**Kick-off: benchtop three-axis glue dispenser**

Our dealers serve small assembly shops that still lay silicone beads by hand from cartridges. Those shops want even beads and less rework. We will offer a benchtop robot that moves a dispensing tip over the work in three axes. Plan for 300 machines a year.

What it must do:
- Travel 300 x 300 mm in plan and 100 mm vertically, at 500 mm/s in plan and 300 mm/s vertically. Full speed within 50 mm of a start, so that short beads stay even.
- Return to a taught point within 0.1 mm.
- Carry 10 kg of work and fixture, and 5 kg of customer's tooling at the head besides our dispensing gear.
- Start and end a bead cleanly, without a drip.

What it must fit:
- Sealant cartridges of 300 to 330 ml: body 49 mm across and 215 mm long, nozzle thread M15 x 1.5. Operators change them with the machine on the bench.
- Luer tips to ISO 80369-7.
- Shop air at 4 to 6 bar. Whatever holds pressure must stand 7 bar.
- A 230 V socket, rated 350 W.
- Bench space 700 mm wide and 650 mm deep for the machine itself, moving parts included, work and leads aside.
- At most 45 kg, so that two people can lift it.

Operators teach paths standing at the machine, without a computer. A stop button must end all motion, and the head must not sink when it is pressed or when the mains fails.

Dealers do the repairs with hand tools and keep few spares, so every part that wears or fails must be reachable on the bench.

Dealers will list it at about 3,900 euros. After their margin and ours, parts and assembly may cost 1,700 euros. Processes and suppliers are open.

## Design

**What the masses ask of the drives**

Full speed within 50 mm means 0.5² / (2 x 0.05) = 2.5 m/s² in plan, and 0.9 m/s² vertically. I estimate the bare table and its saddle at 1.4 kg, the head at 3.7 kg, and the vertical slide with cartridge and valve at 2.4 kg. With the customer's loads, the table axis (Y) moves 11.4 kg, the cross axis (X) 11.1 kg and the vertical axis (Z) 7.4 kg. Y and X then need 29 N and 28 N, plus friction. Z needs 7.4 x (9.81 + 0.9) = 79 N, most of it weight.

**Moving the table or moving the bridge**

A travelling bridge leaves the work still, but it adds about 9 kg to the moving mass and needs driving on both sides, or it racks. I fix the bridge and move the table fore and aft beneath it. One drive does that.

Bench depth then settles the table. One as deep as the 300 mm field would sweep 600 mm and cover the console. A 136 mm table sweeps 436 mm and stays over a base 464 mm long. Larger fixtures overhang it.

The columns stand 450 mm apart, which leaves room in the beam for the X motor and its idler, 396 mm from each other.

**A frame that two people can lift**

Folded steel is cheap to start, but it offers no thick seats for rails, and a steel frame of these sections would weigh nearly three times as much. I use aluminium: 6063 extrusions for sides, columns, beam, console, Y cover and Z housing, and a 10 mm deck of 6061 plate. Left and right sides are one section turned end for end, and so are the columns, so each pair needs one die. Milling is kept to rail seats, fitted ends, slots and cut-outs.

The beam is 94 mm high. Counting only its top and bottom walls where they are 4 mm thick, over a depth of 32.5 mm (I about 530,000 mm⁴), the 109 N of a loaded head at mid-span bends it by 0.006 mm.

Dowels, in a hole and a slot, locate deck, columns, beam, Z housing, table and tool plate. A dealer can take them apart and put them back without realigning.

**One axis, built three times**

A ball screw of 10 mm lead would have to turn at 3,000 rpm for 500 mm/s, where a stepper has little torque left. It also costs more than a belt. A 20-tooth HTD 3M pulley moves 60 mm a turn, so 500 mm/s takes 500 rpm. With 6,400 microsteps a turn, one step is 0.0094 mm.

The pulley's radius is 9.55 mm. At half its holding torque, the 1.2 N m motor on X gives 0.6 / 0.00955 = 63 N against 28 N. The 1.9 N m motors on Y and Z give 99 N against 29 N and 79 N. Z has the least in hand.

Each axis runs on two 12 mm profile rails 56 mm apart, with four blocks rated at 2.84 kN. A 10 kg fixture centred on the working field sits 42.5 mm to one side of the table's centre and 27.5 mm behind it. The worst block carries 25 + 38 + 30 = 93 N. On X, the whole 109 N hung at the valve, 98 mm ahead of the blocks and 42.5 mm to one side, puts about 96 + 27 + 50 = 173 N on the worst block.

The cost aim decides two things here. All axes share pulleys, idlers, belt clamps and sensors, which also keeps dealers' stock small. And there are no encoders: each axis homes on a slotted sensor.

**Pressure round a soft cartridge**

Pushing air straight into the cartridge would load its 1.5 mm polyethylene wall with 0.6 x 46 / (2 x 1.5) = 9 MPa, and it would creep. I put the cartridge in an aluminium tube of 51 mm bore, with air on both sides of its wall. The tube is thinnest at the root of its cap thread, about 1.6 mm. At 7 bar that is 0.7 x 51 / (2 x 1.6) = 11 MPa. Even three times that at the thread's notch, 33 MPa, is far below the yield of 6061-T6, about 240 MPa, and its fatigue strength, about 95 MPa.

The cap screws on by hand. A venting valve on the regulator box empties the holder first. If someone forgets, the gasket leaks in the first turn, with more than 13 turns of thread still engaged.

The holder rides on the tool plate beside the valve. Standing it on the frame would save moving mass, but it would need a long hose, full of sealant that resists flow and is wasted at a change.

**A bead that ends cleanly**

Pulsing the air alone leaves pressure in the sealant, and the tip keeps oozing. A spool valve at the tip shuts the flow where it matters. An 18 mm piston at 5 bar pushes the spool down 2 mm with 127 N, less its spring, to open it. Air below, helped by a spring, pulls it back against an acetal seat. As it shuts, 2 mm of the 4 mm stem leaves the outlet, which draws back up to 2 x 12.6 = 25 mm³ of sealant. The turned parts that touch sealant are stainless steel or acetal.

**Stopping without dropping**

Only Z can fall, so only Z has a brake: spring-applied, 2 N m, on the motor's tail. It holds 2 / 0.00955 = 209 N against 73 N of weight. The stop button ends the step pulses at once and cuts the current to the brake's coil. The drivers keep their supply for another 0.1 to 0.3 s, so the motor holds until the brake grips. Polyurethane bumpers stand 2 mm beyond the travel.

**Controls, air and cables**

Supply, drivers, filter and motion board sit on the steel bottom plate, which lowers in one piece past the feet. The regulators hang in a 78 mm wide box on the left column, on one folded chassis with a removable cover.

A pendant with 31 keys and a 2.8 inch screen does the teaching. Hands are near the tip then, so the motion board must hold the axes to 30 mm/s while a path is taught, and move them only while a pendant key is held. Its software isn't in the model yet. The pendant's two ABS shells are injection-moulded and its keypad is compression-moulded. At 300 a year these tools are the hardest to pay back.

Z's motor, brake and sensor cables cross to the head in a drag chain above the beam, with three air tubes. Elsewhere 300 a year favours sawn extrusion, laser-cut plate and sheet, and turned or milled parts.

**Order of building, and of repair**

The base comes first, then the Y axis and the console. The left column follows, then the beam, then the right column over base and beam. X is built into the beam and Z onto its carriage. Each belt clamp is closed in the open, before its carriage goes on. Tool plate, valve and holder follow, then air box, chain, bottom plate, rear panel and pendant. Hatches behind the beam reach the X motor and its tensioner.

**Check against the brief**

- Travel: met, 300 x 300 x 100 mm. The tip stops 0.5 mm above the table.
- Speeds, and full speed within 50 mm: to be tested, since the forces above assume half the holding torque at speed.
- Return within 0.1 mm: to be tested.
- Loads of 10 kg and 5 kg: met by blocks, with 173 N at worst against 2.84 kN, and brake; the drives to be tested with the speeds.
- Clean bead: to be tested.
- Cartridge and Luer tip: met. The 51 mm bore takes the 49 mm body, with 1.7 mm free above its 215 mm, and the neck takes the M15 x 1.5 nozzle. With cap and hose off, the cartridge lifts out upwards. The tip sits on a 6% cone, 4 mm across at its end.
- 7 bar: met by calculation for the tube; everything else under pressure to be tested.
- Shop air of 4 to 6 bar: flow to be tested at 4 bar, where the piston opens the valve with 102 N, less its spring.
- 230 V, 350 W: met. The 24 V side draws about 6.7 A, or 161 W, which is about 183 W at the socket with a supply of 88% efficiency.
- Bench space: met without a guard, about 610 x 530 mm, with the chain's loop at its far right; to be checked with the guard.
- 45 kg: met without a guard, on an estimate of 37.5 kg; to be weighed with it.
- Teaching at the machine: the pendant has the keys and screen for it; the motion board's software has to be written and tried.
- Stop and power failure: holding force met, since the 73 N hang on a brake of 209 N and a belt with a working pull of 135 N; timing to be tested.
- Repair on the bench: met by the bottom plate, hatches and box cover, though a new X belt means taking the head off.
- 1,700 euros: not costed; parts and assembly need quotes before release. Belts, shared axis parts, shared dies and the lack of encoders serve it.

Weak spots: the field lies off the table's centre, 192.5 mm to the left and 107.5 mm to the right. A fixture that fills the field reaches about 95 mm behind the base at one end of travel, and over some of the console's buttons at the other. Lost steps go unnoticed until the next homing. This stays open: the motion board must home after every job and report a shifted count, or the motors need encoders. The covers are open along their slots, and nothing guards the moving parts. That I can't accept, nor a hand on a button beneath a moving fixture, so safety at the machine is missed. Before release, axes and work need an interlocked guard with the buttons outside it, and with the guard open the axes may only creep as they do in teaching. Its walls, door and switch and the buttons' new place are still to be worked out. A fixture that fills the field sweeps 600 mm from front to back, which leaves 50 mm of the bench's depth for walls, clearances and buttons. The guard must also fit into the remaining 7.5 kg and the 1,700 euros. The model has no guard yet, and its buttons are still on the open console.

design.py (build123d, millimetres) builds the pieces and their assembly, and ends with product, the parts list, where each made piece names the folder of its shop programs. Its other words: bodies: what moves as one, the first standing still; joins: how the copies of a body hold; joints: a tree, each at 0 in the pose drawn; stops: copies that meet at the end of a range; loops: pins that close a linkage; couples: gears, screws, belts and cables; springs: their two ends; cables: drawn only; order: each copy with the way it comes from, and how far; show: about six seconds of the product at work; carries: the load of its use; yearly: how many are made in a year; spec: the ratings, loads, sizes and flows of such a product; drives: what moves each axis; tools: tool points with their payload. Part 1 of 5:

FILE: design.py
"""Benchtop three-axis dispensing robot for 300 to 330 ml sealant cartridges, travel 300 x 300 x 100."""

import math
from itertools import pairwise

from build123d import *


UP, DOWN, LEFT, RIGHT, FRONT, BACK = (0, 0, 1), (0, 0, -1), (-1, 0, 0), (1, 0, 0), (0, -1, 0), (0, 1, 0)


def pair(half, middle=0):
    return middle - half, middle + half


def row(pitch, count, middle=0):
    return [middle + pitch * (k - (count - 1) / 2) for k in range(count)]


def seats(way, xs, ys, zs):
    """Places on a face that looks toward `way`, at every combination of the coordinates."""
    xs, ys, zs = (v if isinstance(v, (list, tuple)) else [v] for v in (xs, ys, zs))
    across = BACK if way[0] else RIGHT
    return [Location(Plane((x, y, z), across, way)) for x in xs for y in ys for z in zs]


# ---- Threads and screws
G18 = 9.73  # G1/8, ISO 228
PITCH = {3: 0.5, 4: 0.7, 5: 0.8, 6: 1, 8: 1.25, G18: 0.907, 10: 1, 15: 1.5}
TAP_DRILL = {3: 2.5, 4: 3.3, 5: 4.2, 6: 5, 8: 6.8, G18: 8.8, 10: 9, 15: 13.5}
CLEARANCE = {3: 3.4, 4: 4.5, 5: 5.5, 6: 6.6, 8: 9}
LEAD_IN = 0.5
EDGE_BREAK, BRUSHED_FROM = 0.3, 20  # on edges that a hand meets; those of steel sheet are brushed round from this length on
CLINCH_HOLE = 4.2  # for an M3 clinch nut
COUNTERBORE = {3: 6.2, 4: 8.2, 5: 9.5}
CAP_HEAD = {3: (5.5, 2.5), 4: (7, 3), 5: (8.5, 4), 6: (10, 5)}  # ISO 4762: head, key
BUTTON_HEAD = {3: (5.7, 2), 4: (7.6, 2.5), 5: (9.5, 3), 6: (10.5, 4)}  # ISO 7380: head, key

# ---- Dowels, ISO 2338 m6. Each pair is pressed into one piece, and slips into a reamed hole and a slot of the other
DOWEL_L, DOWEL_PROUD = {3: 16, 4: 10, 6: 16}, {3: 3, 4: 4, 6: 5}
DOWEL_PRESS, DOWEL_SLIP, DOWEL_SLOT, DOWEL_PILOT = -0.01, 0.03, 1.5, 0.2

# ---- Base
BASE_W, BASE_FRONT, BASE_REAR = 450, -4, 460
BASE_L, BASE_MID = BASE_REAR - BASE_FRONT, (BASE_REAR + BASE_FRONT) / 2
FOOT_H, BASE_H = 15, 115
DECK_Z = FOOT_H + BASE_H
DECK_W, DECK_T = 395.4, 10
SIDE_T, SIDE_WALL, SIDE_WEB, SIDE_HEAD = 20, 3, 15, 27
SIDE_LINES = (20, 95)  # grooves along the sides, above their underside; every bolt of the base lies on them
SIDE_SLOT = 16  # T-slot in the top, from the outer face
DECK_LEDGE, DECK_LEDGE_T = 57, 4
FLOOR_LEDGE, FLOOR_LEDGE_T, FLOOR_T = 45, 8, 2
DECK_SCREW_X, DECK_SCREW_Y = 174, row(135, 4)  # from below
FLOOR_SCREW_X, FLOOR_SCREW_Y, FOOT_Y = 192, row(160, 3), pair(203)
FOOT_NOTCH = 42  # the feet bear on the sides, and the bottom plate comes off past them
CROSS_BAR, CROSS_BAR_Y = 12, 335
LOOM_Z, LOOM_HOLE = 58, 24  # way from the base into the left column
REAR_T, FAN_X, INLET_X, REAR_UNITS_Z = 1.5, -100, 140, 58
FAN_HOLES = pair(25)
DECK_EARTH, MAINS_CLIPS, REAR_EARTH = seats(DOWN, -202, 100, 0), seats(DOWN, (-25, 125), 160, 0), Pos(30, 30, REAR_T)

# ---- Console; y and height above the base's underside
CONSOLE_WALL, CONSOLE_BOSS, CHEEK_T, CHEEK_REAR = 3, 4.5, 2, 11
SLOPE_TOP, SLOPE_FOOT = (-15, BASE_H), (-60, 78)
APRON_Y = -45
CONSOLE_FACE = [SLOPE_TOP, SLOPE_FOOT, (-60, 61), (APRON_Y, 47), (APRON_Y, 0)]
CONSOLE_PORTS = [(-16, 107.5), (-54, 68), (-39, 6)]
CHEEK_SCREW_Y = 4
CONSOLE_EARTH = seats(BACK, 8, CONSOLE_PORTS[-1][0] + CONSOLE_BOSS + 0.5, 8)
SLOPE = math.degrees(math.atan2(SLOPE_TOP[1] - SLOPE_FOOT[1], SLOPE_TOP[0] - SLOPE_FOOT[0]))
SLOPE_MIDDLE = Location((0, (SLOPE_TOP[0] + SLOPE_FOOT[0]) / 2, (SLOPE_TOP[1] + SLOPE_FOOT[1]) / 2), (SLOPE, 0, 0))
BUTTON_SEATS, BUTTON_HOLE = [SLOPE_MIDDLE * Pos(x, 0, 0) for x in (25, 75, 175)], 22.5
STOP_SEAT, STOP_HOLE = SLOPE_MIDDLE * Pos(125, 0, 0), 16.5
ROCKER_SEAT, ROCKER_CUT = seats(FRONT, 140, APRON_Y, 25)[0], (28.5, 22, 1.5)
PENDANT_SOCKET_SEAT = seats(FRONT, -145, APRON_Y, 23)[0]
DSUB_CUT, DSUB_SCREWS = (19.4, 11, 2), pair(12.5)  # D-sub 9, IEC 60807-3

# ---- Bridge
COLUMN_W, COLUMN_D, COLUMN_H, COLUMN_FRONT = 30, 95, 553, 345
COLUMN_X, COLUMN_Y, BRIDGE_TOP = (BASE_W + COLUMN_W) / 2, COLUMN_FRONT + COLUMN_D / 2, FOOT_H + COLUMN_H
COLUMN_WALL, COLUMN_WEB = 4, 11  # the bolts clamp through two solid webs
COLUMN_BOLTS, COLUMN_GROOVES = pair(27), pair(36)
COLUMN_CAP_T, COLUMN_CAP_H = 1.2, 92
LEAD_Y, LEAD_Z, GROMMET_HOLE = 9.5, 210, 14  # the solenoid's lead leaves the left column here, and its plug passes the grommet
BEAM_H, BEAM_REAR, BEAM_LIP, BEAM_WALL = 94, -58, 26, 4  # section
BEAM_BOLT_V, BEAM_BOLT_H = pair(38), (-5.5, -48)
BEAM_DOWEL_V, BEAM_DOWEL_H = pair(40), 1.5
CHAIN_LOOM_SEAT = seats(FRONT, 209, -BEAM_H / 2, -27)  # way through the beam's top to the drag chain
HATCH_FROM, HATCH_OPEN, HATCH_CORNER, HATCH_SCREWS, HATCH_T = 130, 62, 6, (136, 198), 1.5  # to the X motor and the belt's jack screw
X_COVER, X_COVER_CORNER = (502, 75, 2), 2
X_COVER_SCREWS = (245, 15)

# ---- The three axes share one frame of reference: x along the travel from its middle, away from the motor;
# y across
X_AXIS = Location(Plane((0, 382, BRIDGE_TOP - BEAM_H / 2), LEFT, FRONT))
Y_AXIS = Location(Plane((0, BASE_MID, DECK_Z - DECK_T), FRONT, UP))
HEAD_X, TABLE_Y, SLIDE_Z = 37, 32, 34
Z_AXIS = Location(Plane((HEAD_X, 341, 504), DOWN, FRONT))
LONG_TRAVEL, SHORT_TRAVEL = 300, 100
WALL, SEAT, DECK_SEAT = 6, 15, 9  # heights of the motor's wall and of the rails' seats
RIB = (20, 36)
RAIL_V, RAIL_W, RAIL_H, RAIL_PITCH, RAIL_SINK, RAIL_OVER = 28, 12, 8, 25, 4.5, 95  # miniature profile rail, size 12
BLOCK_U, BLOCK_H, BLOCK_L, BLOCK_W, BLOCK_HOLES = 23, 13, 34.7, 27, (7.5, 10)
BLOCK_BAY = (-RAIL_V - BLOCK_W / 2, RAIL_V + BLOCK_W / 2 + 0.5)  # in each carriage; its first wall is the shoulder for one rail's blocks
MOTOR_U = {LONG_TRAVEL: -195, SHORT_TRAVEL: -118}
IDLER_U = {LONG_TRAVEL: 201, SHORT_TRAVEL: 92}
MOTOR_SIDE, MOTOR_PILOT, MOTOR_HOLES, MOTOR_FLANGE = 56.4, 38.1, 23.57, 5  # NEMA 23
PILOT_BORE = MOTOR_PILOT + 0.1
BELT_PITCH, BELT_W, PULLEY_TEETH = 3, 15, 20  # HTD 3M
PITCH_R = PULLEY_TEETH * BELT_PITCH / (2 * math.pi)
BELT_LAND, BELT_BACK = PITCH_R - 0.38, PITCH_R + 0.8
PULLEY_Z, PULLEY_HUB, PULLEY_FLANGE, PULLEY_FACE = 2, 6, 1.2, 16.4
BELT_Z = PULLEY_Z + PULLEY_HUB + PULLEY_FLANGE + PULLEY_FACE / 2
BEARING_SPAN = 14  # over the idler's two 695 bearings
IDLER_SLOT, IDLER_SLOT_U = (19, 5.4), -2  # the pin comes in by 6.5, which frees 13 of belt; it takes 10.5 to pass a pulley's flange
TENSIONER_T, TENSION_SLIDER, SLIDER_W = 8, (-11, 14), 14  # lengths from the idler's pin
ANCHOR_BACK, ANCHOR_L, YOKE, YOKE_W, YOKE_BAR = 26, 10, (-19, 25), 34, 8  # a jack screw pushes the slider from an anchor on X, and pulls it through a yoke on Y and Z
ANCHOR_SCREWS, YOKE_SCREWS = seats(DOWN, -ANCHOR_BACK, pair(10), 0), seats(DOWN, -14, pair(12), 0)
BUFFER, TABLE_BUFFER, BUFFER_GAP = (10, 15), (12, 20), 2  # a carriage's end meets its buffer 2 past the travel; 1.4 J squeezes that by 5, with under 600 N
POST_T, POST_FOOT = 10, (13, 6)
POST_SCREW = seats(UP, -7, 0, POST_FOOT[1])
SENSOR_OVER, SENSOR_V, SENSOR_L = 52.5, -29, 7
SENSOR_SCREWS = seats(UP, 10.5, pair(3.25), 0)
SENSOR_SOCKET, SENSOR_SOCKET_L = seats(RIGHT, SENSOR_L / 2, -5.5, 8)[0], 4  # JST GH, 3 poles
X_LEAD, Y_LEAD, Z_LEAD = (217, -13.5), (210.5, -50), (-158, 0)  # where the sensors' leads pass the beds
LEAD_HOLE, LEAD_BORE = 9.5, 7  # the plug for the sensor passes the grommet
CARRIAGE_L, CARRIAGE_Z, CARRIAGE_TOP = 90, SEAT + BLOCK_H, 35
CARRIAGE_LOW = CARRIAGE_Z - 1  # beside the blocks
BUFFER_OVER, POST_BUFFER = CARRIAGE_L / 2 + BUFFER_GAP, seats(LEFT, 0, 0, (CARRIAGE_Z + CARRIAGE_TOP) / 2 - SEAT)
CLAMP_L, CLAMP_LOW, CLAMP_PLATE_T, BELT_SQUEEZE = 42, 9, 3, 0.1
CLAMP_FACE = round(BELT_BACK - BELT_SQUEEZE, 2)
CLAMP_BACK, CLAMP_HEAD_L, CLAMP_HEAD, CLAMP_WINDOW = -3, 18, (CARRIAGE_Z, 34.5), (21, 21, 3.5)  # its head stands in a window of the carriage
CLAMP_WINDOW_SEAT = Pos(0, CLAMP_BACK - 3 + CLAMP_WINDOW[1] / 2, CARRIAGE_TOP)
CLAMP_SCREWS = seats(UP, pair(16.5), 2, CARRIAGE_Z)
CLAMP_PLATE_SCREWS = seats(FRONT, pair(4.5), CLAMP_BACK, 31)
CLAMP_GROOVES, CLAMP_GROOVE_R, CLAMP_GROOVE_DEPTH, CLAMP_GROOVE_END = row(BELT_PITCH, 14), 1, 1.2, 25.5
FLAG_T, FLAG_BLADE, FLAG_SCREW_V, FLAG_SCREW_H = 1, (3, 9), -23, 3.5  # the blade still breaks the beam with the carriage on its buffer

# ---- Y axis
Y_COVER_W, Y_COVER_TOP, Y_COVER_SKIRT, Y_COVER_T, Y_COVER_L = 118, 38, 24, 1.5, 454
Y_COVER_PORTS, Y_END_SCREWS, Y_END_T = (54, 33), (44, 18), 3
END_BAR, END_BAR_SCREWS = (10, 100, 25), pair(38.5)
END_BAR_BUFFER = seats(LEFT, -END_BAR[0] / 2, RAIL_V, (DECK_SEAT + BLOCK_H + CARRIAGE_TOP) / 2 - DECK_T)
BELT_CHANNEL, DECK_SEAT_SIZE = (432, 30, 6), (442, 14, 5.5)
DECK_SEATS = seats(UP, 0, pair(RAIL_V + (DECK_SEAT_SIZE[1] - RAIL_W) / 2), DECK_T)
SADDLE_W, SADDLE_POST, SADDLE_LOW, SADDLE_NECK, SADDLE_TOP = 144, 10, 14, 22.5, 39.5
SADDLE_BACK, SADDLE_TUNNEL = 98, 28
TABLE, TABLE_CORNER = (136, 196, 10), 2
TABLE_GRID = (row(36, 4), row(40, 5))
TABLE_SCREWS, TABLE_DOWELS = (seats(UP, xs, pair((SADDLE_W - SADDLE_POST) / 2), 0) for xs in (pair(27.5), 0))

# ---- Head
EAR_FROM, EAR_TOP = 38.5, 41  # the X carriage's ears pass above and below the cover strip
HEAD_SCREWS = (40.25, 42.75)
HEAD_RISE = X_AXIS.position.Z - Z_AXIS.position.Z
HOUSING_W, HOUSING_D, HOUSING_WALL, HOUSING_ENDS, HOUSING_CAP_T = 97, 43, 4, (-168, 112), 6
HOUSING_CAP_SCREWS = (pair(24), 5.5)
Z_COVER_W, Z_COVER_T, Z_COVER_CORNER, Z_COVER_SCREWS = 77, 2, 1, pair(15)
SLIDE_EAR, SLIDE_LUG, SLIDE_LUG_END = (39.5, 43.5), (45, 54), 59  # the lugs reach down past the slide
DRIVER_HOLE = 6.5  # in the left wall of the housing, to the screws of the belt clamp
HOOD_T, HOOD_D, HOOD_H, HOOD_OPEN = 1.2, 60, 88, 58
HOOD_POSTS = seats(DOWN, (-138, -96), pair(39), 0)
PLATE, PLATE_CORNER = (108, 296, 8), 3
PLATE_DROP = 92  # the tool plate's middle lies so far below the slide's; the tip comes down to 0.5 over the table
PLATE_ROWS, PLATE_COLUMNS = row(35, 8, -12.5), pair(47.5)
PLATE_TAPS = (pair(33), row(38, 4, 71))
PLATE_SCREWS = [(x, y) for x in PLATE_COLUMNS for y in PLATE_ROWS[5:]][:-1]  # the holder's clamp covers the sixth
HOLDER_X, HOLDER_Y, HOLDER_CLAMP_Y = 16, -17, 113.5
HOLDER_CLAMP, HOLDER_CLAMP_T, HOLDER_CLAMP_SCREWS = 70, 10, pair(19.5)
HOLDER_SLIT_X, HOLDER_SLIT, HOLDER_PINCH_Y, HOLDER_PLAY = -24, 2.5, -30, 0.15  # the drawn tube slides in until the slit is drawn shut
VALVE_X, VALVE_Y = -42.5, -109
BRACKET = (27, 52, 10)  # behind the valve
BRACKET_LIFT = 1  # its sawn lower end clears the valve's chamber
BRACKET_DOWELS = (3, (6, 46))  # they stand out on both sides, into the tool plate and the valve

# ---- Drag chain
CHAIN_PITCH, CHAIN_H, CHAIN_W, CHAIN_INSIDE, CHAIN_TURN, CHAIN_FLOOR = 28, 19, 36, 27, 36, 2
CHAIN_X, CHAIN_Y, CHAIN_Z = -163, 421, BRIDGE_TOP + CHAIN_H / 2
CHAIN_LYING = 8
CHAIN_TURNS = [0] * 12 + [CHAIN_TURN] * 5 + [0] * 2
CHAIN_END_SCREWS = (25, pair(8))
TIE_X, TIE_Z, TIE_T = (11, 18), (-6, 4), 1.2  # cables and tubes are tied to a bridge in each end bracket
CHAIN_RISE = sum(CHAIN_PITCH * math.sin(math.radians(CHAIN_TURN * k)) for k in range(5))
SHELF_T, SHELF_W, SHELF_D, SHELF_LEG = 2, 90, 38, 20
SHELF_TOP = CHAIN_Z + CHAIN_RISE - CHAIN_H / 2

# ---- Cartridge holder; z from its underside
CARTRIDGE_D, CARTRIDGE_L, NOZZLE_L, NOZZLE_THREAD_L, NOZZLE_BORE = 49, 215, 16.5, 13, 8  # 310 ml cartridge with an M15 x 1.5 nozzle
TUBE_D, TUBE_BORE = 57, 51  # the tube holds the air, which stands on both sides of the cartridge's wall
PLUG_RIM, PLUG_H, PLUG_THREAD, PLUG_PITCH, PLUG_HOLE = 2, 9, 53, 1, 20.2  # neck and adapter pass the hole
PLUG_RELIEF, TUBE_MOUTH, SEAL_LEAD_IN = (51.2, 2), (53.6, 2.5), 0.3  # an O-ring in the thread's relief seals in the tube's plain mouth, outside the thread's root
NECK_GROOVE, NECK_GROOVE_Z = (23.1, 2.65), 3.5  # for the O-ring round the neck
TUBE_L = PLUG_H + CARTRIDGE_L - PLUG_RIM
CAP_D, CAP_H, CAP_ROOF, CAP_THREAD, CAP_PITCH, CAP_THREAD_L = 63, 35, 6, 56, 1.5, 28  # knurled, and screwed on by hand
GASKET_T, GASKET_BORE, CAP_MOUTH = 2, 50, 4  # the gasket lies on the tube's end, clear of the cartridge; the cap's mouth is plain
GASKET_FITTED = 0.85 * GASKET_T
NOZZLE_GASKET = (15.2, 19)  # between the cartridge's shoulder and the neck; it keeps the holder's air out of the nozzle's thread
ADAPTER_L, ADAPTER_D, ADAPTER_THREAD_L, ADAPTER_RUN_OUT = 24, (20, 16), 12, 2.5
ADAPTER_DROP, NOZZLE_SOCKET = 21, ADAPTER_THREAD_L + ADAPTER_RUN_OUT
NECK_TOP, NECK_SOCKET, NECK_RELIEF = PLUG_H - GASKET_FITTED, 16, (12.8, 2.5)  # the nozzle's cut end stays clear of the socket's floor
NECK_L = NECK_TOP + ADAPTER_DROP
RAMP_L, RAMP_ANGLE, RAMP_BLEND = 2.5, 15, 3  # lead-ins to ISO 3601-2: the seam of neck and adapter passes the O-ring at each change of cartridge
RAMP_D = ADAPTER_D[0] - 2 * RAMP_L * math.tan(math.radians(RAMP_ANGLE))

# ---- Suck-back valve
VALVE_W, VALVE_H, VALVE_CORNER, VALVE_CAP_T, VALVE_SPIGOT = 27, 54, 3, 6, 3
VALVE_BORE, VALVE_FLOOR, VALVE_AIR_Z, VALVE_STROKE = 18, 18, 24, 2
VALVE_SPIGOT_D, VALVE_CAP_SEAL = VALVE_BORE - 0.15, (21.8, 1.2)
VALVE_CAP_SCREWS, VALVE_BOLTS = pair(9.5), pair(7.5)
VALVE_MOUNT, VALVE_MOUNT_SINK = seats(FRONT, pair(8), -VALVE_W / 2, 14.5), 3.2  # screwed to its bracket from the front
STEM_D, STEM_HOLE, STEM_SEAL = 4, 4.2, (7, 2.4)  # glands for two lip seals: one against the air, one against the sealant
BUSH_D, BUSH_L, BUSH_BORE = 10, 6, 4.1
SEAT_L, SEAT_BORE, SEAT_CONE = 8, 5, 0.5  # air and spring shut it with 160 N, 19 MPa on the cone
SEAT_SEAL, SEAT_SEALS = (8.4, 1.3), pair(2)  # one O-ring in the chamber, one in the outlet
CHAMBER_D, CHAMBER_H, CHAMBER_BORE, CHAMBER_FLAT, CHAMBER_ROOF, CHAMBER_PORT_Z = 28, 27, 7, 12, -11, -16
OUTLET_FLANGE, OUTLET_L, LUER_D, LUER_L = 5, 29, 4, 7.5  # 6% Luer cone, ISO 80369-7
NOSE_THREAD_L, TIP_FLANGE = 7, (5, 6.5)  # the tip's flange, above the cone's end
TIP_NUT_D, TIP_NUT_H, TIP_NUT_LIP, TIP_NUT_BORE, TIP_NUT_THREAD_L = 13, 8, 1.5, 6.9, 6.5  # passes a Luer hub of 6.73, and catches lugs of 7.73
PISTON_STEM, PISTON_H, PISTON_THREAD_L = 19, 8, 9.5
SPOOL_HEAD, SPOOL_TOP, SPOOL_THREAD, SPOOL_THREAD_L = 6.5, 27.5, 3, 5.5  # the thread passes the seals untouched
SPOOL_CONE_ANGLE, PISTON_MOUTH = 60, (3.4, 2.6)  # the cone leads the stem into the seals, and seats in the piston, which fixes the stroke
SPOOL_CONE = (STEM_D - SPOOL_THREAD) / 2 / math.tan(math.radians(SPOOL_CONE_ANGLE / 2))
SPOOL_FLATS, PISTON_SOCKET = (5, 2.5), (3, 3.5)  # for a spanner, and for a key through the cap's port

# ---- Regulator box; from the middle of its front's lower edge
BOX_W, BOX_D, BOX_H, BOX_T, BOX_LIP = 78, 75, 262, 1.2, 15
BOX_SPACER = 3  # keeps the box off the column cap, and the solenoid's screws off the column
BOX_AT = Location((-COLUMN_X - COLUMN_W / 2 - BOX_SPACER - BOX_W / 2, COLUMN_FRONT, 310))
GAUGE_SEATS, REGULATOR_SEATS, TOGGLE_SEAT = seats(FRONT, 0, 0, (91, 231)), seats(FRONT, 0, 0, (35, 145)), seats(FRONT, 0, 0, 188)[0]
VALVE_OUTLETS, HOLDER_OUTLET = seats(UP, (-15, 2), 50, BOX_H), seats(UP, 25, 60, BOX_H)[0]
SHUT_OFF_SEAT, BOX_SOCKET_SEAT = seats(UP, 23, 35, BOX_H)[0], seats(DOWN, -20, 57, 0)[0]
AIR_INLET = seats(DOWN, 0, 63, 0)[0]
BOX_SIDE_LIP = (124, 172)  # on the right wall
BOX_SCREWS = [*seats(BACK, (-28, 8), BOX_D + BOX_T, (8.5, BOX_H - 8.5)), *seats(BACK, 31.5, BOX_D + BOX_T, (132, 164)), *seats(LEFT, -BOX_W / 2, 9, (60, 202))]
BOX_MOUNT_HOLES = [(31, 64), (31, 116), (57, 22), (57, 156)]  # y and z, where a driver passes the regulators
SOLENOID_AT, SOLENOID_T = Location((BOX_W / 2 - BOX_T, 57, 36), (0, 0, 180)), 15
SOLENOID_SCREWS = seats(RIGHT, SOLENOID_T, 8, (38, 58))

# ---- Electrics on the bottom plate, from the middle of its upper face
FLOOR_AT = Location((0, BASE_MID, FOOT_H + FLOOR_T))
SUPPLY_AT, SUPPLY_SCREWS = Location((105, -30, 0), (0, 0, -90)), seats(DOWN, pair(75), pair(25), 0)
DRIVERS_AT, DRIVER_SCREWS = [Location((x, 25, 0)) for x in (-130, -70, -10)], seats(UP, 0, pair(56), 0)
FILTER_AT, FILTER_SCREWS = Location((140, 168, 0)), seats(UP, pair(27), 0, 0)  # its receptacles go on clear of the cross bar
EARTH_STUDS = [Location((85, 195, 0)), Location((60, 172, 0))]  # one for the inlet's earth, one for the leads to the panels
BOARD, BOARD_AT, BOARD_POST = (150, 90, 1.6), Location((-85, -125, 0)), 10
BOARD_HOLES = seats(UP, row(70, 3), pair(40), 0)
BOARD_PLUGS = {"X signals": (-55, 37), "Z signals": (-37, 37), "Y signals": (-19, 37), "X supply": (14, 36), "Z supply": (27, 36), "Y supply": (40, 36),
               "24 V": (65, 24), "X home": (-66, 0), "Y home": (-66, -18), "Z home": (-66, 18), "pendant": (-55, -37), "start": (-38, -37), "home": (-26, -37),
               "purge": (-14, -37), "brake": (14, -37), "solenoid": (28, -37), "stop": (44, -37), "fan": (57, -37)}
FLOOR_VENTS = (row(10, 12, 100), -195)

# ---- Pendant; from the middle of its plug end, on its underside
PENDANT_AT = Location((-181, -22, DECK_Z), (0, 0, -5))
PENDANT_L, PENDANT_H, PENDANT_SEAM, PENDANT_WALL, PENDANT_EDGE, DRAFT = 176, 30, 10, 2.5, 6, 1
PENDANT_GRIP, PENDANT_HEAD, PENDANT_FLARE = 37, 50, (74, 100)
PENDANT_BOARD_Z, PENDANT_BOARD_T, PENDANT_PLUG_Y, PENDANT_WELL = 19, 1.6, 16.5, 17.2
PENDANT_POSTS = [(x, 17) for x in pair(28)] + [(x, 165) for x in pair(39)]
PENDANT_SOCKET = Location((0, 0, PENDANT_SEAM), (90 - DRAFT, 0, 0)) * Pos(0, 7.5, 0)
KEY, KEY_COLUMNS, KEY_ROWS, TOP_KEYS = (10.5, 7.5), row(13, 4), row(10.5, 7, 56), [(x, 100) for x in row(18, 3)]
KEYS = [(x, y) for y in KEY_ROWS for x in KEY_COLUMNS] + TOP_KEYS
SCREEN, SCREEN_Y, DISPLAY_PINS_X = (58, 44), 135, -32  # 2.8 inch, 320 x 240
LENS, LENS_T, LENS_SEAT = (SCREEN[0] + 12, SCREEN[1] + 10, 4), 0.5, 0.6
KEY_PANEL, KEY_PANEL_Y, KEY_PANEL_DEPTH, KEY_PROUD = (57, 88, 4), 62.5, 0.4, 1.2
KEYPAD, KEYPAD_WEB, KEYPAD_RIM, SWITCH_H, SWITCH_GAP = (55, 87, 4), 0.8, 1.2, 5, 0.25  # one rubber mat closes all the keys' holes from below


# ---- Features, used inside a BuildPart

HANGING = (Align.CENTER, Align.CENTER, Align.MAX)


def sunk(places, depth):
    return [p * Pos(0, 0, -depth) for p in places]


def within(frames, places):
    return [f * p for f in (frames if isinstance(frames, list) else [frames]) for p in places]


def behind(places, thickness):
    """The same holes, seen from the far face."""
    return [p * Pos(0, 0, -thickness) * Rot(180, 0, 0) for p in places]


def slab(xs, ys, zs, mode=Mode.ADD):
    with Locations(tuple(sum(v) / 2 for v in (xs, ys, zs))):
        Box(*(abs(v[1] - v[0]) for v in (xs, ys, zs)), mode=mode)


def bosses(places, d, height):
    with Locations(*sunk(places, -height)):
        Cylinder(d / 2, height, align=HANGING)


def drilled(places, d, depth):
    with Locations(*places):
        Cylinder(d / 2, depth, align=HANGING, mode=Mode.SUBTRACT)


def tapped(places, size, depth, run_out=3):
    """Blind threads; the tap drill goes run_out pitches deeper."""
    drilled(places, size, depth)
    drilled(places, TAP_DRILL[size], depth + run_out * PITCH[size])


def counterbored(places, size, depth, sink):
    drilled(places, CLEARANCE[size], depth)
    drilled(places, COUNTERBORE[size], sink)


def reamed(places, d, depth):
    """Blind; the drill goes a little deeper."""
    drilled(places, d, depth)
    drilled(places, round(d) - DOWEL_PILOT, depth + 0.6)


def dowel_seats(places, d):
    reamed(places, d + DOWEL_PRESS, DOWEL_L[d] - DOWEL_PROUD[d])


def slotted(plane, size, depth):
    with BuildSketch(plane) as outline:
        SlotOverall(*size)
    extrude(outline.sketch, amount=-depth, mode=Mode.SUBTRACT)


def slip_holes(places, d, wall=0):
    """For a pair of dowels, a hole and a slot that points at it: through a wall, or else blind."""
    (hole, slot), depth = places, wall or DOWEL_PROUD[d] + 0.5
    (drilled if wall else reamed)([hole], d + DOWEL_SLIP, depth)
    slotted(Plane(slot.position, hole.position - slot.position, Plane(slot).z_dir), (d + DOWEL_SLOT, d + DOWEL_SLIP), depth)


def pad(places, size, height, mode=Mode.ADD):
    """Rounded rectangles (length, width, radius) raised on their places, or sunk if height is negative."""
    with BuildSketch(*[Plane(p) for p in places]) as outline:
        RectangleRounded(*size)
    extrude(outline.sketch, amount=height, mode=mode)


def pocket(places, size, depth):
    pad(places, size, -depth, Mode.SUBTRACT)


def hexagon(across, low, high, mode=Mode.ADD):
    with BuildSketch(Plane.XY.offset(low)) as outline:
        RegularPolygon(across / 2, 6, major_radius=False)
    extrude(outline.sketch, amount=high - low, mode=mode)


def turned(*outline, mode=Mode.ADD):
    """A body of revolution about z through (diameter, z) points."""
    with BuildSketch(Plane.XZ) as half:
        Polygon(*[(d / 2, z) for d, z in outline], align=None)
    revolve(half.sketch, Axis.Z, mode=mode)


def lead_in(d, z, width=LEAD_IN, way=1):
    """The chamfer at the mouth of a bore about z, which opens upward, or downward if way is -1."""
    turned((0, z), (d + 2 * width, z), (d, z - way * width), (0, z - way * width), mode=Mode.SUBTRACT)


def area(us, vs, mode=Mode.ADD, radius=0):
    """A rectangle between two pairs of limits, inside a BuildSketch."""
    with Locations((sum(us) / 2, sum(vs) / 2)):
        if radius:
            RectangleRounded(abs(us[1] - us[0]), abs(vs[1] - vs[0]), radius, mode=mode)
        else:
            Rectangle(abs(us[1] - us[0]), abs(vs[1] - vs[0]), mode=mode)


def folded(plane, middle, t, span):
    """Sheet of thickness t along its middle line, bent at an inner radius of t, between two offsets of the plane."""
    with BuildSketch(plane.offset(span[0])) as section:
        with BuildLine():
            FilletPolyline(*middle, radius=1.5 * t)
        trace(line_width=t)
    extrude(section.sketch, amount=span[1] - span[0], dir=plane.z_dir)


def brushed(sheet, t):
    """A piece of sheet of thickness t, with its cut edges rounded for the hand and the powder coat."""
    with BuildPart() as piece:
        add(sheet)
        cut_faces = [f for f in piece.faces().filter_by(GeomType.PLANE) if 2 * f.area / f.outer_wire().length < t]
        fillet([e for f in cut_faces for e in f.edges() if e.length > BRUSHED_FROM], EDGE_BREAK)
    return piece.part


def both_sides(half):
    return half + [(-u, v) for u, v in reversed(half)]


ORIGIN, BEAM_ENDS = [Location()], [Location(), Rot(0, 0, 180)]


# ---- Places along an axis

def rail_holes(travel):
    return row(RAIL_PITCH, (travel + RAIL_OVER) // RAIL_PITCH + 1)


def motor_screws(travel):
    return seats(DOWN, pair(MOTOR_HOLES, MOTOR_U[travel]), pair(MOTOR_HOLES), 0)


def home_end(travel):
    """X and Y home at their idlers, Z at the top."""
    return Rot(0, 0, 180 * (travel == SHORT_TRAVEL))


def post_seats(travel):
    """For the posts of the buffers: at both ends of X and at the top of Z."""
    ends = BEAM_ENDS if travel == LONG_TRAVEL else [home_end(travel)]
    return within(ends, [Pos(travel / 2 + BUFFER_OVER + BUFFER[1], RAIL_V, SEAT)])


def sensor_seat(travel, seat):
    return home_end(travel) * Pos(travel / 2 + SENSOR_OVER, SENSOR_V, seat)


def block_screws(height):
    return within(seats(UP, pair(BLOCK_U), pair(RAIL_V), height), seats(UP, pair(BLOCK_HOLES[0]), pair(BLOCK_HOLES[1]), 0))


def flag_screw(travel, underside):
    return within(home_end(travel), seats(RIGHT, CARRIAGE_L / 2, FLAG_SCREW_V, underside + FLAG_SCREW_H))


def bed_holes(travel, seat, lead, tensioner):
    """What every axis needs in its bed: the motor's pilot, the idler's slot, and threads for rails, sensor, posts and tensioner."""
    drilled(seats(DOWN, MOTOR_U[travel], 0, 0), PILOT_BORE, DECK_T)
    slotted(Plane((IDLER_U[travel] + IDLER_SLOT_U, 0, WALL)), IDLER_SLOT, WALL)
    drilled(within(Pos(IDLER_U[travel], 0, 0), tensioner) + motor_screws(travel), 4, seat + 1)
    drilled(seats(DOWN, *lead, 0), LEAD_HOLE, DECK_T)
    small = seats(UP, rail_holes(travel), pair(RAIL_V), seat) + within(sensor_seat(travel, seat), SENSOR_SCREWS)
    if seat == DECK_SEAT:
        drilled(small, 3, DECK_T)
    else:
        tapped(small, 3, 8.5)
        tapped(within(post_seats(travel), sunk(POST_SCREW, POST_FOOT[1])), 4, 9.5)


def carriage_holes(travel, underside, top):
    counterbored(block_screws(top), 3, top - underside, top - underside - 3)
    pocket([CLAMP_WINDOW_SEAT], CLAMP_WINDOW, CARRIAGE_TOP - underside)
    counterbored(sunk(CLAMP_SCREWS, CARRIAGE_Z - CARRIAGE_TOP), 4, CARRIAGE_TOP - CARRIAGE_Z, 4.5)
    tapped(flag_screw(travel, underside), 3, 6)


def rail_ribs(stock):
    """Two ribs, each with a rail's seat and its shoulder, inside a BuildSketch; stock is what the mill takes off both."""
    for s in (-1, 1):
        area((s * RIB[0], s * RIB[1]), (WALL, SEAT + stock))
        area((s * RIB[0], s * (RAIL_V - RAIL_W / 2 + stock)), (SEAT, SEAT + 1))


# ---- Base

def side_section(hand):
    """Across a side of the base, from the foot of its outer face; hand is 1 on the right and -1 on the left."""
    def inward(*sizes):
        return [-hand * s for s in sizes]
    with BuildSketch() as section:
        area(inward(0, SIDE_T), (0, BASE_H))
        area(inward(0, SIDE_HEAD), (BASE_H - DECK_T, BASE_H))
        area(inward(0, DECK_LEDGE), (BASE_H - DECK_T - DECK_LEDGE_T, BASE_H - DECK_T))
        area(inward(0, FLOOR_LEDGE), (FLOOR_T, FLOOR_T + FLOOR_LEDGE_T))
        low, high = (pair(SIDE_WEB / 2, z) for z in SIDE_LINES)
        for void in ((4, low[0]), (low[1], high[0]), (high[1], BASE_H - 9)):
            area(inward(SIDE_WALL, SIDE_T - SIDE_WALL), void, Mode.SUBTRACT, 1.5)
        area(inward(*pair(2.5, SIDE_SLOT)), (BASE_H - 2, BASE_H), Mode.SUBTRACT)
        area(inward(*pair(4.5, SIDE_SLOT)), (BASE_H - 6, BASE_H - 2), Mode.SUBTRACT, 0.5)
        for z in SIDE_LINES:
            area(inward(0, 1.5), pair(1.5, z), Mode.SUBTRACT)
    return section.sketch


def side_dowels(hand):
    """On the outer face of a side, for its column."""
    return seats(RIGHT if hand > 0 else LEFT, 0, COLUMN_Y - BASE_MID, SIDE_LINES)


def ledge_dowels(hand):
    """The deck's dowels from one side: the left ledge has the hole, the right one the slot."""
    return seats(UP, pair(DECK_SCREW_X, -hand * BASE_W / 2), COLUMN_Y - BASE_MID, BASE_H - DECK_T)


def base_side(hand):
    out = RIGHT if hand > 0 else LEFT
    with BuildPart() as side:
        extrude(Plane.XZ * side_section(hand), amount=BASE_L / 2, both=True)
        drilled(seats(out, 0, [COLUMN_Y - BASE_MID + y for y in COLUMN_BOLTS], SIDE_LINES), 6, SIDE_T)
        drilled(seats(out, 0, CROSS_BAR_Y - BASE_MID, SIDE_LINES), CLEARANCE[6], SIDE_T)
        tapped(seats(out, 0, CHEEK_SCREW_Y - BASE_MID, SIDE_LINES), 4, 12)
        tapped(seats(BACK, -hand * SIDE_T / 2, BASE_L / 2, SIDE_LINES), 4, 10)
        drilled(seats(UP, hand * (DECK_SCREW_X - BASE_W / 2), DECK_SCREW_Y, BASE_H - DECK_T), CLEARANCE[4], DECK_LEDGE_T)
        dowel_seats(side_dowels(hand), 6)
        slip_holes(ledge_dowels(hand), 4, DECK_LEDGE_T)
        for ys, size in ((FLOOR_SCREW_Y, 4), (FOOT_Y, 8)):
            drilled(seats(DOWN, hand * (FLOOR_SCREW_X - BASE_W / 2), ys, FLOOR_T), size, FLOOR_LEDGE_T)
        if hand < 0:
            drilled(seats(out, 0, COLUMN_Y - BASE_MID, LOOM_Z), LOOM_HOLE, SIDE_T)
    return side.part


def make_left_side():
    return base_side(-1)


def make_right_side():
    return base_side(1)


def make_cross_bar():
    half = BASE_W / 2 - SIDE_T
    with BuildPart() as bar:
        Box(2 * half, CROSS_BAR, CROSS_BAR)
        tapped(seats(LEFT, -half, 0, 0) + seats(RIGHT, half, 0, 0), 6, 12)
    return bar.part


DECK_DOWELS = seats(DOWN, BASE_MID - COLUMN_Y, pair(DECK_SCREW_X), 0)


def make_deck():
    with BuildPart() as deck:
        slab(pair(BASE_L / 2), pair(DECK_W / 2), (0, DECK_T))
        chamfer(deck.edges().group_by(Axis.Z)[-1], EDGE_BREAK)
        pocket(seats(UP, 0, 0, DECK_T), BELT_CHANNEL, DECK_T - WALL)
        pocket(DECK_SEATS, DECK_SEAT_SIZE, DECK_T - DECK_SEAT)
        bed_holes(LONG_TRAVEL, DECK_SEAT, Y_LEAD, YOKE_SCREWS)
        dowel_seats(DECK_DOWELS, 4)
        drilled(seats(DOWN, pair((Y_COVER_L - END_BAR[0]) / 2), END_BAR_SCREWS, 0), CLEARANCE[4], DECK_T)
        tapped(seats(DOWN, DECK_SCREW_Y, pair(DECK_SCREW_X), 0) + DECK_EARTH + MAINS_CLIPS, 4, 7.1, 1.6)
    return deck.part


def console_section():
    def to(y):
        return [(y, BASE_H), *CONSOLE_FACE, (y, 0)]
    with BuildSketch() as room:
        Polygon(*to(CHEEK_REAR), align=None)
        offset(amount=-CONSOLE_WALL, kind=Kind.INTERSECTION)
    with BuildSketch() as section:
        Polygon(*to(BASE_FRONT), align=None)
        fillet([v for v in section.vertices() if v.X < BASE_FRONT - 1], 2)
        add(room.sketch, mode=Mode.SUBTRACT)
        with Locations(*CONSOLE_PORTS):
            Circle(CONSOLE_BOSS)
        area((APRON_Y + 2, CONSOLE_EARTH[0].position.Y), (1, CONSOLE_EARTH[0].position.Z + CONSOLE_BOSS), radius=0.5)  # the lowest boss is square, for the earth lead
    return section.sketch


def make_console():
    with BuildPart() as console:
        extrude(Plane.YZ * console_section(), amount=BASE_W / 2, both=True)
        for y, z in CONSOLE_PORTS:
            tapped(seats(LEFT, -BASE_W / 2, y, z) + seats(RIGHT, BASE_W / 2, y, z), 4, 12)
        tapped(CONSOLE_EARTH, 4, 6, 2)
        drilled(BUTTON_SEATS, BUTTON_HOLE, CONSOLE_WALL + 1)
        drilled([STOP_SEAT], STOP_HOLE, CONSOLE_WALL + 1)
        pocket([ROCKER_SEAT], ROCKER_CUT, CONSOLE_WALL)
        pocket([PENDANT_SOCKET_SEAT], DSUB_CUT, CONSOLE_WALL)
        drilled(within(PENDANT_SOCKET_SEAT, seats(UP, DSUB_SCREWS, 0, 0)), CLEARANCE[3], CONSOLE_WALL)
    return console.part


CHEEK_SCREWS = CONSOLE_PORTS + [(CHEEK_SCREW_Y, z) for z in SIDE_LINES]


def make_cheek():
    with BuildPart() as cheek:
        with BuildSketch() as outline:
            Polygon((CHEEK_REAR, BASE_H), *CONSOLE_FACE, (CHEEK_REAR, 0), align=None)
            fillet(outline.vertices(), 2)
            with Locations(*CHEEK_SCREWS):
                Circle(CLEARANCE[4] / 2, mode=Mode.SUBTRACT)
        extrude(amount=CHEEK_T)
    return cheek.part


def make_bottom_plate():
    with BuildPart() as plate:
        with BuildSketch():
            RectangleRounded(BASE_W - 2 * SIDE_T - 1, BASE_L - 1, 2)
            with Locations(*seats(UP, *FLOOR_VENTS, 0)):
                SlotOverall(40, 4, rotation=90, mode=Mode.SUBTRACT)
        extrude(amount=-FLOOR_T)
        for place in seats(UP, pair(FLOOR_SCREW_X + FOOT_NOTCH / 2), FOOT_Y, 0):
            slotted(Plane(place), (2 * FOOT_NOTCH, FOOT_NOTCH), FLOOR_T)
        drilled(seats(UP, pair(FLOOR_SCREW_X), FLOOR_SCREW_Y, 0) + behind(within(SUPPLY_AT, SUPPLY_SCREWS), 0), CLEARANCE[4], FLOOR_T)
        drilled(within(BOARD_AT, BOARD_HOLES), CLEARANCE[3], FLOOR_T)
        drilled(within(DRIVERS_AT, DRIVER_SCREWS) + within(FILTER_AT, FILTER_SCREWS) + EARTH_STUDS, CLEARANCE[4], FLOOR_T)
    return plate.part


REAR_SCREWS = seats(UP, pair((BASE_W - SIDE_T) / 2), SIDE_LINES, REAR_T)
FAN_SCREWS = within(Pos(FAN_X, REAR_UNITS_Z, REAR_T), seats(UP, FAN_HOLES, FAN_HOLES, 0))
INLET_CUT, INLET_FLANGE_T, INLET_SCREWS = (27.5, 32, 2), 3, seats(UP, pair(20), 0, 0)  # IEC 60320 C14 inlet with fuse
INLET_SEAT = Pos(INLET_X, REAR_UNITS_Z, REAR_T)


def rear_panel_sheet():
    with BuildPart() as panel:
        with BuildSketch():
            area(pair(BASE_W / 2), (0, BASE_H), radius=2)
            for z in row(7, 7):  # the fan's grille
                with Locations((FAN_X, REAR_UNITS_Z + z)):
                    SlotOverall(round(2 * math.sqrt(27 ** 2 - z ** 2)), 4.5, mode=Mode.SUBTRACT)
        extrude(amount=REAR_T)
        pocket([INLET_SEAT], INLET_CUT, REAR_T)
        drilled(within(INLET_SEAT, INLET_SCREWS), CLINCH_HOLE, REAR_T)
        drilled(REAR_SCREWS + FAN_SCREWS + [REAR_EARTH], CLEARANCE[4], REAR_T)
    return panel.part


def make_rear_panel():
    return brushed(rear_panel_sheet(), REAR_T)


# ---- Bridge

def column_section(hand):
    inside = COLUMN_W / 2 - COLUMN_WALL
    with BuildSketch() as section:
        RectangleRounded(COLUMN_W, COLUMN_D, 1)
        area(pair(inside), pair(COLUMN_D / 2 - COLUMN_WALL), Mode.SUBTRACT, 1)
        for y in COLUMN_BOLTS:
            area(pair(inside), pair(COLUMN_WEB / 2, y))
        for y in COLUMN_GROOVES:
            area(pair(1, -hand * COLUMN_W / 2), pair(1.5, y), Mode.SUBTRACT)
    return section.sketch


BEAM_UP_COLUMN = COLUMN_H - BEAM_H / 2


def beam_bolts(hand):
    """On the outer face of a column, in line with the threads in the beam's end."""
    ys = [X_AXIS.position.Y - h - COLUMN_Y for h in BEAM_BOLT_H]
    return seats(RIGHT if hand > 0 else LEFT, hand * COLUMN_W / 2, ys, [BEAM_UP_COLUMN + v for v in BEAM_BOLT_V])


def column_bolts(hand):
    return seats(RIGHT if hand > 0 else LEFT, hand * COLUMN_W / 2, COLUMN_BOLTS, SIDE_LINES)


def column_dowels(hand):
    """On the inner face of a column: the pair in the base's side, and the pair in the beam's end."""
    way, x = LEFT if hand > 0 else RIGHT, -hand * COLUMN_W / 2
    return seats(way, x, 0, SIDE_LINES), seats(way, x, X_AXIS.position.Y - BEAM_DOWEL_H - COLUMN_Y, [BEAM_UP_COLUMN + v for v in BEAM_DOWEL_V])


def x_cover_screws(hand):
    return seats(FRONT, hand * (X_COVER_SCREWS[0] - COLUMN_X), -COLUMN_D / 2, pair(X_COVER_SCREWS[1], BEAM_UP_COLUMN))


COLUMN_CAP_SCREWS = seats(UP, 0, COLUMN_BOLTS, COLUMN_H)
BOX_MOUNT = [seats(LEFT, -COLUMN_W / 2, y - COLUMN_D / 2, BOX_AT.position.Z - FOOT_H + z)[0] for y, z in BOX_MOUNT_HOLES]
BEAM_LOOM_SEAT = seats(RIGHT, COLUMN_W / 2, 6, BEAM_UP_COLUMN)
GROMMET_SEAT = seats(LEFT, -COLUMN_W / 2, LEAD_Y, LEAD_Z)


def column(hand):
    with BuildPart() as post:
        extrude(column_section(hand), amount=COLUMN_H)
        drilled(column_bolts(hand), CLEARANCE[6], COLUMN_W)
        drilled(beam_bolts(hand), CLEARANCE[5], COLUMN_W)
        drilled(beam_bolts(hand), COUNTERBORE[5], COLUMN_WALL + 1)  # the heads pass the outer wall
        for places, d in zip(column_dowels(hand), (6, 4)):
            slip_holes(places, d, COLUMN_WALL)
        drilled(x_cover_screws(hand), 3, COLUMN_WALL)
        tapped(COLUMN_CAP_SCREWS, 4, 10.5)
        if hand < 0:
            drilled(seats(RIGHT, COLUMN_W / 2, 0, LOOM_Z) + BEAM_LOOM_SEAT, LOOM_HOLE, COLUMN_WALL)
            drilled(BOX_MOUNT, 4, COLUMN_WALL)
            drilled(GROMMET_SEAT, GROMMET_HOLE, COLUMN_WALL)
    return post.part


def make_left_column():
    return column(-1)


def make_right_column():
    return column(1)


def make_column_cap():
    t, half = COLUMN_CAP_T, COLUMN_W / 2
    with BuildPart() as cap:
        folded(Plane.XZ, [(-half, t / 2), (half + t, t / 2), (half + t, -COLUMN_CAP_H)], t, pair(COLUMN_D / 2))
        drilled(seats(UP, 0, COLUMN_BOLTS, t), CLEARANCE[4], t)
    return cap.part


def beam_section(stock=0):
    half = BEAM_H / 2
    with BuildSketch() as section:
        area(pair(half), (BEAM_REAR, BEAM_LIP), radius=1)
        area(pair(half - 3), (WALL, BEAM_LIP + 2), Mode.SUBTRACT, 1)
        area(pair(half - BEAM_WALL), (BEAM_BOLT_H[1] + 5, BEAM_BOLT_H[0] - 5), Mode.SUBTRACT, 2)
        area(pair(BEAM_BOLT_V[1] - 5), (BEAM_REAR + BEAM_WALL, 0), Mode.SUBTRACT, 2)
        rail_ribs(stock)
    return section.sketch


HATCH_SEATS = seats(DOWN, HATCH_SCREWS, BEAM_BOLT_V, BEAM_REAR)
BEAM_DOWELS = within(BEAM_ENDS, seats(RIGHT, BASE_W / 2, BEAM_DOWEL_V, BEAM_DOWEL_H))
CHAIN_ANCHOR = seats(UP, CHAIN_X - CHAIN_END_SCREWS[0], [CHAIN_Y + y for y in CHAIN_END_SCREWS[1]], BRIDGE_TOP)


def make_beam():
    with BuildPart() as beam:
        extrude(Plane.YZ * beam_section(), amount=BASE_W / 2, both=True)
        bed_holes(LONG_TRAVEL, SEAT, X_LEAD, ANCHOR_SCREWS)
        dowel_seats(BEAM_DOWELS, 4)
        pocket(seats(DOWN, pair(BASE_W / 2), 0, BEAM_REAR), (BASE_W - 2 * HATCH_FROM, HATCH_OPEN, HATCH_CORNER), BEAM_WALL)
        tapped(within(BEAM_ENDS, seats(RIGHT, BASE_W / 2, BEAM_BOLT_V, BEAM_BOLT_H)), 5, 14)
        tapped(within(BEAM_ENDS, HATCH_SEATS), 3, 7.5)
        drilled(CHAIN_LOOM_SEAT, LOOM_HOLE, BEAM_WALL)
        front, rear = within(X_AXIS.inverse(), CHAIN_ANCHOR)
        drilled([front], 3, BEAM_WALL)
        tapped([rear], 3, 7.5)
    return beam.part


def make_beam_hatch():
    with BuildPart() as hatch:
        with BuildSketch():
            area((HATCH_FROM - 4 - HATCH_SCREWS[0], BASE_W / 2 - 0.5 - HATCH_SCREWS[0]), pair(BEAM_H / 2 - 2), radius=2)
        extrude(amount=-HATCH_T)
        drilled(seats(UP, [u - HATCH_SCREWS[0] for u in HATCH_SCREWS], BEAM_BOLT_V, 0), CLEARANCE[3], HATCH_T)
    return hatch.part


def make_x_cover():
    length, height, t = X_COVER
    with BuildPart() as cover:
        pad(ORIGIN, (length, height, X_COVER_CORNER), t)
        chamfer(cover.edges().filter_by(Plane.XY), EDGE_BREAK)
        drilled(seats(UP, pair(X_COVER_SCREWS[0]), pair(X_COVER_SCREWS[1]), t), 3.8, t)
    return cover.part


# ---- Parts of every axis

def make_belt_clamp():
    grooves = seats(UP, CLAMP_GROOVES, BELT_LAND - CLAMP_GROOVE_DEPTH + CLAMP_GROOVE_R, CLAMP_GROOVE_END)
    with BuildPart() as clamp:
        slab(pair(CLAMP_L / 2 + 0.5), (CLAMP_BACK, BELT_LAND), (CLAMP_LOW, CARRIAGE_Z))
        slab(pair(CLAMP_HEAD_L / 2), (CLAMP_BACK, CLAMP_FACE), CLAMP_HEAD)
        drilled(grooves, 2 * CLAMP_GROOVE_R, CLAMP_GROOVE_END)
        with Locations(*grooves):
            Sphere(CLAMP_GROOVE_R, mode=Mode.SUBTRACT)
        tapped(CLAMP_SCREWS, 4, 9)
        drilled(CLAMP_PLATE_SCREWS, CLEARANCE[3], CLAMP_FACE - CLAMP_BACK)
    return clamp.part

def make_clamp_plate():
    with BuildPart() as plate:
        with BuildSketch():
            area(pair(CLAMP_L / 2), (CLAMP_LOW, CARRIAGE_Z - 1), radius=1)
            area(pair(CLAMP_HEAD_L / 2), (CLAMP_LOW, CLAMP_HEAD[1]), radius=1)
            with Locations(*[(p.position.X, p.position.Z) for p in CLAMP_PLATE_SCREWS]):
                Circle(3 / 2, mode=Mode.SUBTRACT)  # M3
        extrude(amount=CLAMP_PLATE_T)
    return plate.part


PIN_TAIL, PIN_THREAD_END = -16, -4
PIN_SHOULDER, PIN_GROOVE = BELT_Z - BEARING_SPAN / 2, BELT_Z + BEARING_SPAN / 2 + 0.2
PIN_TOP, PIN_JOURNAL, PIN_COLLAR, PIN_NECK, PIN_GROOVE_D, PIN_GROOVE_W = PIN_GROOVE + 2.2, 4.99, 12, 7, 4.8, 0.7  # groove for DIN 471 5 x 0.6
PIN_KEY_D, PIN_FLATS, PIN_KEY_END = 8, IDLER_SLOT[1] - 0.2, 0.5  # two flats run in the bed's slot, and hold the pin against its nut


def make_idler_pin():
    with BuildPart() as pin:
        turned((0, PIN_TAIL), (4, PIN_TAIL), (5, PIN_TAIL + 0.5), (5, PIN_KEY_END), (PIN_KEY_D, PIN_KEY_END), (PIN_KEY_D, WALL),
               (PIN_COLLAR, WALL), (PIN_COLLAR, WALL + 2), (PIN_NECK, WALL + 2), (PIN_NECK, PIN_SHOULDER),
               (PIN_JOURNAL, PIN_SHOULDER), (PIN_JOURNAL, PIN_TOP - 0.4), (PIN_JOURNAL - 0.8, PIN_TOP), (0, PIN_TOP))
        turned((PIN_GROOVE_D, PIN_GROOVE), (6, PIN_GROOVE), (6, PIN_GROOVE + PIN_GROOVE_W), (PIN_GROOVE_D, PIN_GROOVE + PIN_GROOVE_W), mode=Mode.SUBTRACT)
        for s in (-1, 1):
            slab(pair(PIN_KEY_D / 2), (s * PIN_FLATS / 2, s * PIN_KEY_D), (PIN_KEY_END, WALL), Mode.SUBTRACT)
    return pin.part


def make_tension_slider():
    with BuildPart() as slider:
        with BuildSketch():
            area(TENSION_SLIDER, pair(SLIDER_W / 2), radius=2)
        extrude(amount=-TENSIONER_T)
        drilled(ORIGIN, CLEARANCE[5], TENSIONER_T)
        drilled(seats(RIGHT, TENSION_SLIDER[1], 0, -TENSIONER_T / 2), 4, TENSION_SLIDER[1])
    return slider.part


def make_tension_anchor():
    with BuildPart() as anchor:
        slab(pair(ANCHOR_L / 2, -ANCHOR_BACK), pair(16), (-TENSIONER_T, 0))
        drilled(behind(ANCHOR_SCREWS, 0), CLEARANCE[4], TENSIONER_T)
        drilled(seats(RIGHT, ANCHOR_L / 2 - ANCHOR_BACK, 0, -TENSIONER_T / 2), 4, ANCHOR_L)
    return anchor.part


YOKE_JACK = seats(RIGHT, YOKE[1], 0, -TENSIONER_T / 2)


def make_tension_yoke():
    with BuildPart() as yoke:
        with BuildSketch():
            area(YOKE, pair(YOKE_W / 2), radius=2)
            area((YOKE[0] - 2, YOKE[1] - YOKE_BAR), pair(SLIDER_W / 2 + 0.25), Mode.SUBTRACT, 1)
        extrude(amount=-TENSIONER_T)
        drilled(behind(YOKE_SCREWS, 0), CLEARANCE[4], TENSIONER_T)
        drilled(YOKE_JACK, CLEARANCE[4], YOKE_BAR)
    return yoke.part


def make_buffer_post():
    foot_l, foot_h = POST_FOOT
    with BuildPart() as post:
        with BuildSketch(Plane.XZ):
            area((0, POST_T), (0, POST_BUFFER[0].position.Z + BUFFER[0] / 2), radius=1)
            area((-foot_l, POST_T), (0, foot_h), radius=1)
        extrude(amount=RAIL_W / 2, both=True)
        drilled(POST_SCREW, CLEARANCE[4], foot_h)
        drilled(POST_BUFFER, 4, POST_T)
    return post.part


def make_home_flag():
    blade = SENSOR_V - FLAG_SCREW_V
    with BuildPart() as flag:
        folded(Plane.XY, [(FLAG_T / 2, 5), (FLAG_T / 2, blade), (FLAG_BLADE[1], blade)], FLAG_T, pair(FLAG_SCREW_H))
        slab(FLAG_BLADE, pair(FLAG_T / 2, blade), (-7.7, 0))
        drilled(seats(RIGHT, FLAG_T, 0, 0), CLEARANCE[3], FLAG_T)
    return flag.part


# ---- Y axis

def make_saddle():
    under, half = DECK_SEAT + BLOCK_H, SADDLE_W / 2
    with BuildPart() as saddle:
        with BuildSketch(Plane.YZ):
            area(pair(half), (SADDLE_LOW, SADDLE_TOP))
            area(pair(half - SADDLE_POST), (CARRIAGE_TOP, SADDLE_TOP), Mode.SUBTRACT)
            area(BLOCK_BAY, (SADDLE_LOW, under), Mode.SUBTRACT)
            area(pair(SADDLE_TUNNEL / 2), (under, CARRIAGE_Z), Mode.SUBTRACT)  # room for the belt
            for s in (-1, 1):  # the cover's skirts hang in these
                area((s * SADDLE_BACK / 2, s * (half - SADDLE_POST)), (SADDLE_NECK, SADDLE_TOP), Mode.SUBTRACT)
        extrude(amount=CARRIAGE_L / 2, both=True)
        carriage_holes(LONG_TRAVEL, under, CARRIAGE_TOP)
        tapped(sunk(TABLE_SCREWS, -SADDLE_TOP), 4, 12)
        dowel_seats(sunk(TABLE_DOWELS, -SADDLE_TOP), 4)
    return saddle.part


def make_table():
    length, width, t = TABLE
    with BuildPart() as table:
        pad(ORIGIN, (length, width, TABLE_CORNER), t)
        chamfer(table.edges().filter_by(Plane.XY), EDGE_BREAK)
        drilled(seats(UP, *TABLE_GRID, t), 4, t)
        counterbored(sunk(TABLE_SCREWS, -t), 4, t, 4.5)
        slip_holes(behind(TABLE_DOWELS, 0), 4)
    return table.part


def y_cover_section():
    half = Y_COVER_W / 2
    with BuildSketch() as section:
        area(pair(half), (Y_COVER_SKIRT, Y_COVER_TOP), radius=0.6)
        area(pair(half - Y_COVER_T), (0, Y_COVER_PORTS[1] - 3.5), Mode.SUBTRACT, 1)
        area(pair(Y_COVER_PORTS[0] - 3.5), (0, Y_COVER_TOP - Y_COVER_T), Mode.SUBTRACT, 1)
    return section.sketch


def make_y_cover():
    with BuildPart() as cover:
        extrude(Plane.YZ * y_cover_section(), amount=Y_COVER_L / 2, both=True)
        tapped(within(BEAM_ENDS, seats(RIGHT, Y_COVER_L / 2, pair(Y_COVER_PORTS[0]), Y_COVER_PORTS[1])), 3, 8)
    return cover.part


Y_END_HOLES = [p for v, h in (Y_COVER_PORTS, Y_END_SCREWS) for p in seats(UP, pair(v), h - DECK_T, Y_END_T)]


def make_y_end_plate():
    with BuildPart() as plate:
        with BuildSketch():
            area(pair(Y_COVER_W / 2), (0.3, Y_COVER_TOP - DECK_T), radius=1)
        extrude(amount=Y_END_T)
        drilled(Y_END_HOLES, CLEARANCE[3], Y_END_T)
    return plate.part


def make_y_end_bar():
    thickness, length, height = END_BAR
    with BuildPart() as bar:
        slab(pair(thickness / 2), pair(length / 2), (0, height))
        tapped(seats(DOWN, 0, END_BAR_SCREWS, 0), 4, 11.5)
        drilled(END_BAR_BUFFER, 4, thickness)
        drilled(seats(RIGHT, thickness / 2, pair(Y_END_SCREWS[0]), Y_END_SCREWS[1] - DECK_T), 3, thickness)
    return bar.part


# ---- Head

EAR_DOWELS = seats(UP, 0, pair(HEAD_SCREWS[1]), EAR_TOP)


def make_x_carriage():
    with BuildPart() as carriage:
        with BuildSketch(Plane.YZ):
            area(pair(BEAM_H / 2), (CARRIAGE_LOW, EAR_TOP))
            area(BLOCK_BAY, (CARRIAGE_LOW, CARRIAGE_Z), Mode.SUBTRACT)
            area(pair(EAR_FROM), (CARRIAGE_TOP, EAR_TOP), Mode.SUBTRACT)
        extrude(amount=CARRIAGE_L / 2, both=True)
        carriage_holes(LONG_TRAVEL, CARRIAGE_Z, EAR_TOP)
        drilled(seats(UP, pair(HEAD_SCREWS[0]), pair(HEAD_SCREWS[1]), EAR_TOP), 4, EAR_TOP - CARRIAGE_LOW)
        dowel_seats(EAR_DOWELS, 4)
    return carriage.part


def housing_section(stock=0):
    with BuildSketch() as section:
        area(pair(HOUSING_W / 2), (0, HOUSING_D), radius=1)
        area(pair(HOUSING_W / 2 - HOUSING_WALL), (WALL, HOUSING_D + 1), Mode.SUBTRACT, 0.5)
        rail_ribs(stock)
    return section.sketch


HOUSING_SCREWS = seats(UP, pair(HEAD_SCREWS[1], -HEAD_RISE), pair(HEAD_SCREWS[0]), WALL)
HOUSING_DOWELS = seats(UP, pair(HEAD_SCREWS[1], -HEAD_RISE), 0, WALL)
HOUSING_END_SCREWS = seats(LEFT, HOUSING_ENDS[0], *HOUSING_CAP_SCREWS) + seats(RIGHT, HOUSING_ENDS[1], *HOUSING_CAP_SCREWS)
HOUSING_TOP, HOUSING_BOTTOM = HOUSING_ENDS[0] - HOUSING_CAP_T, HOUSING_ENDS[1] + HOUSING_CAP_T
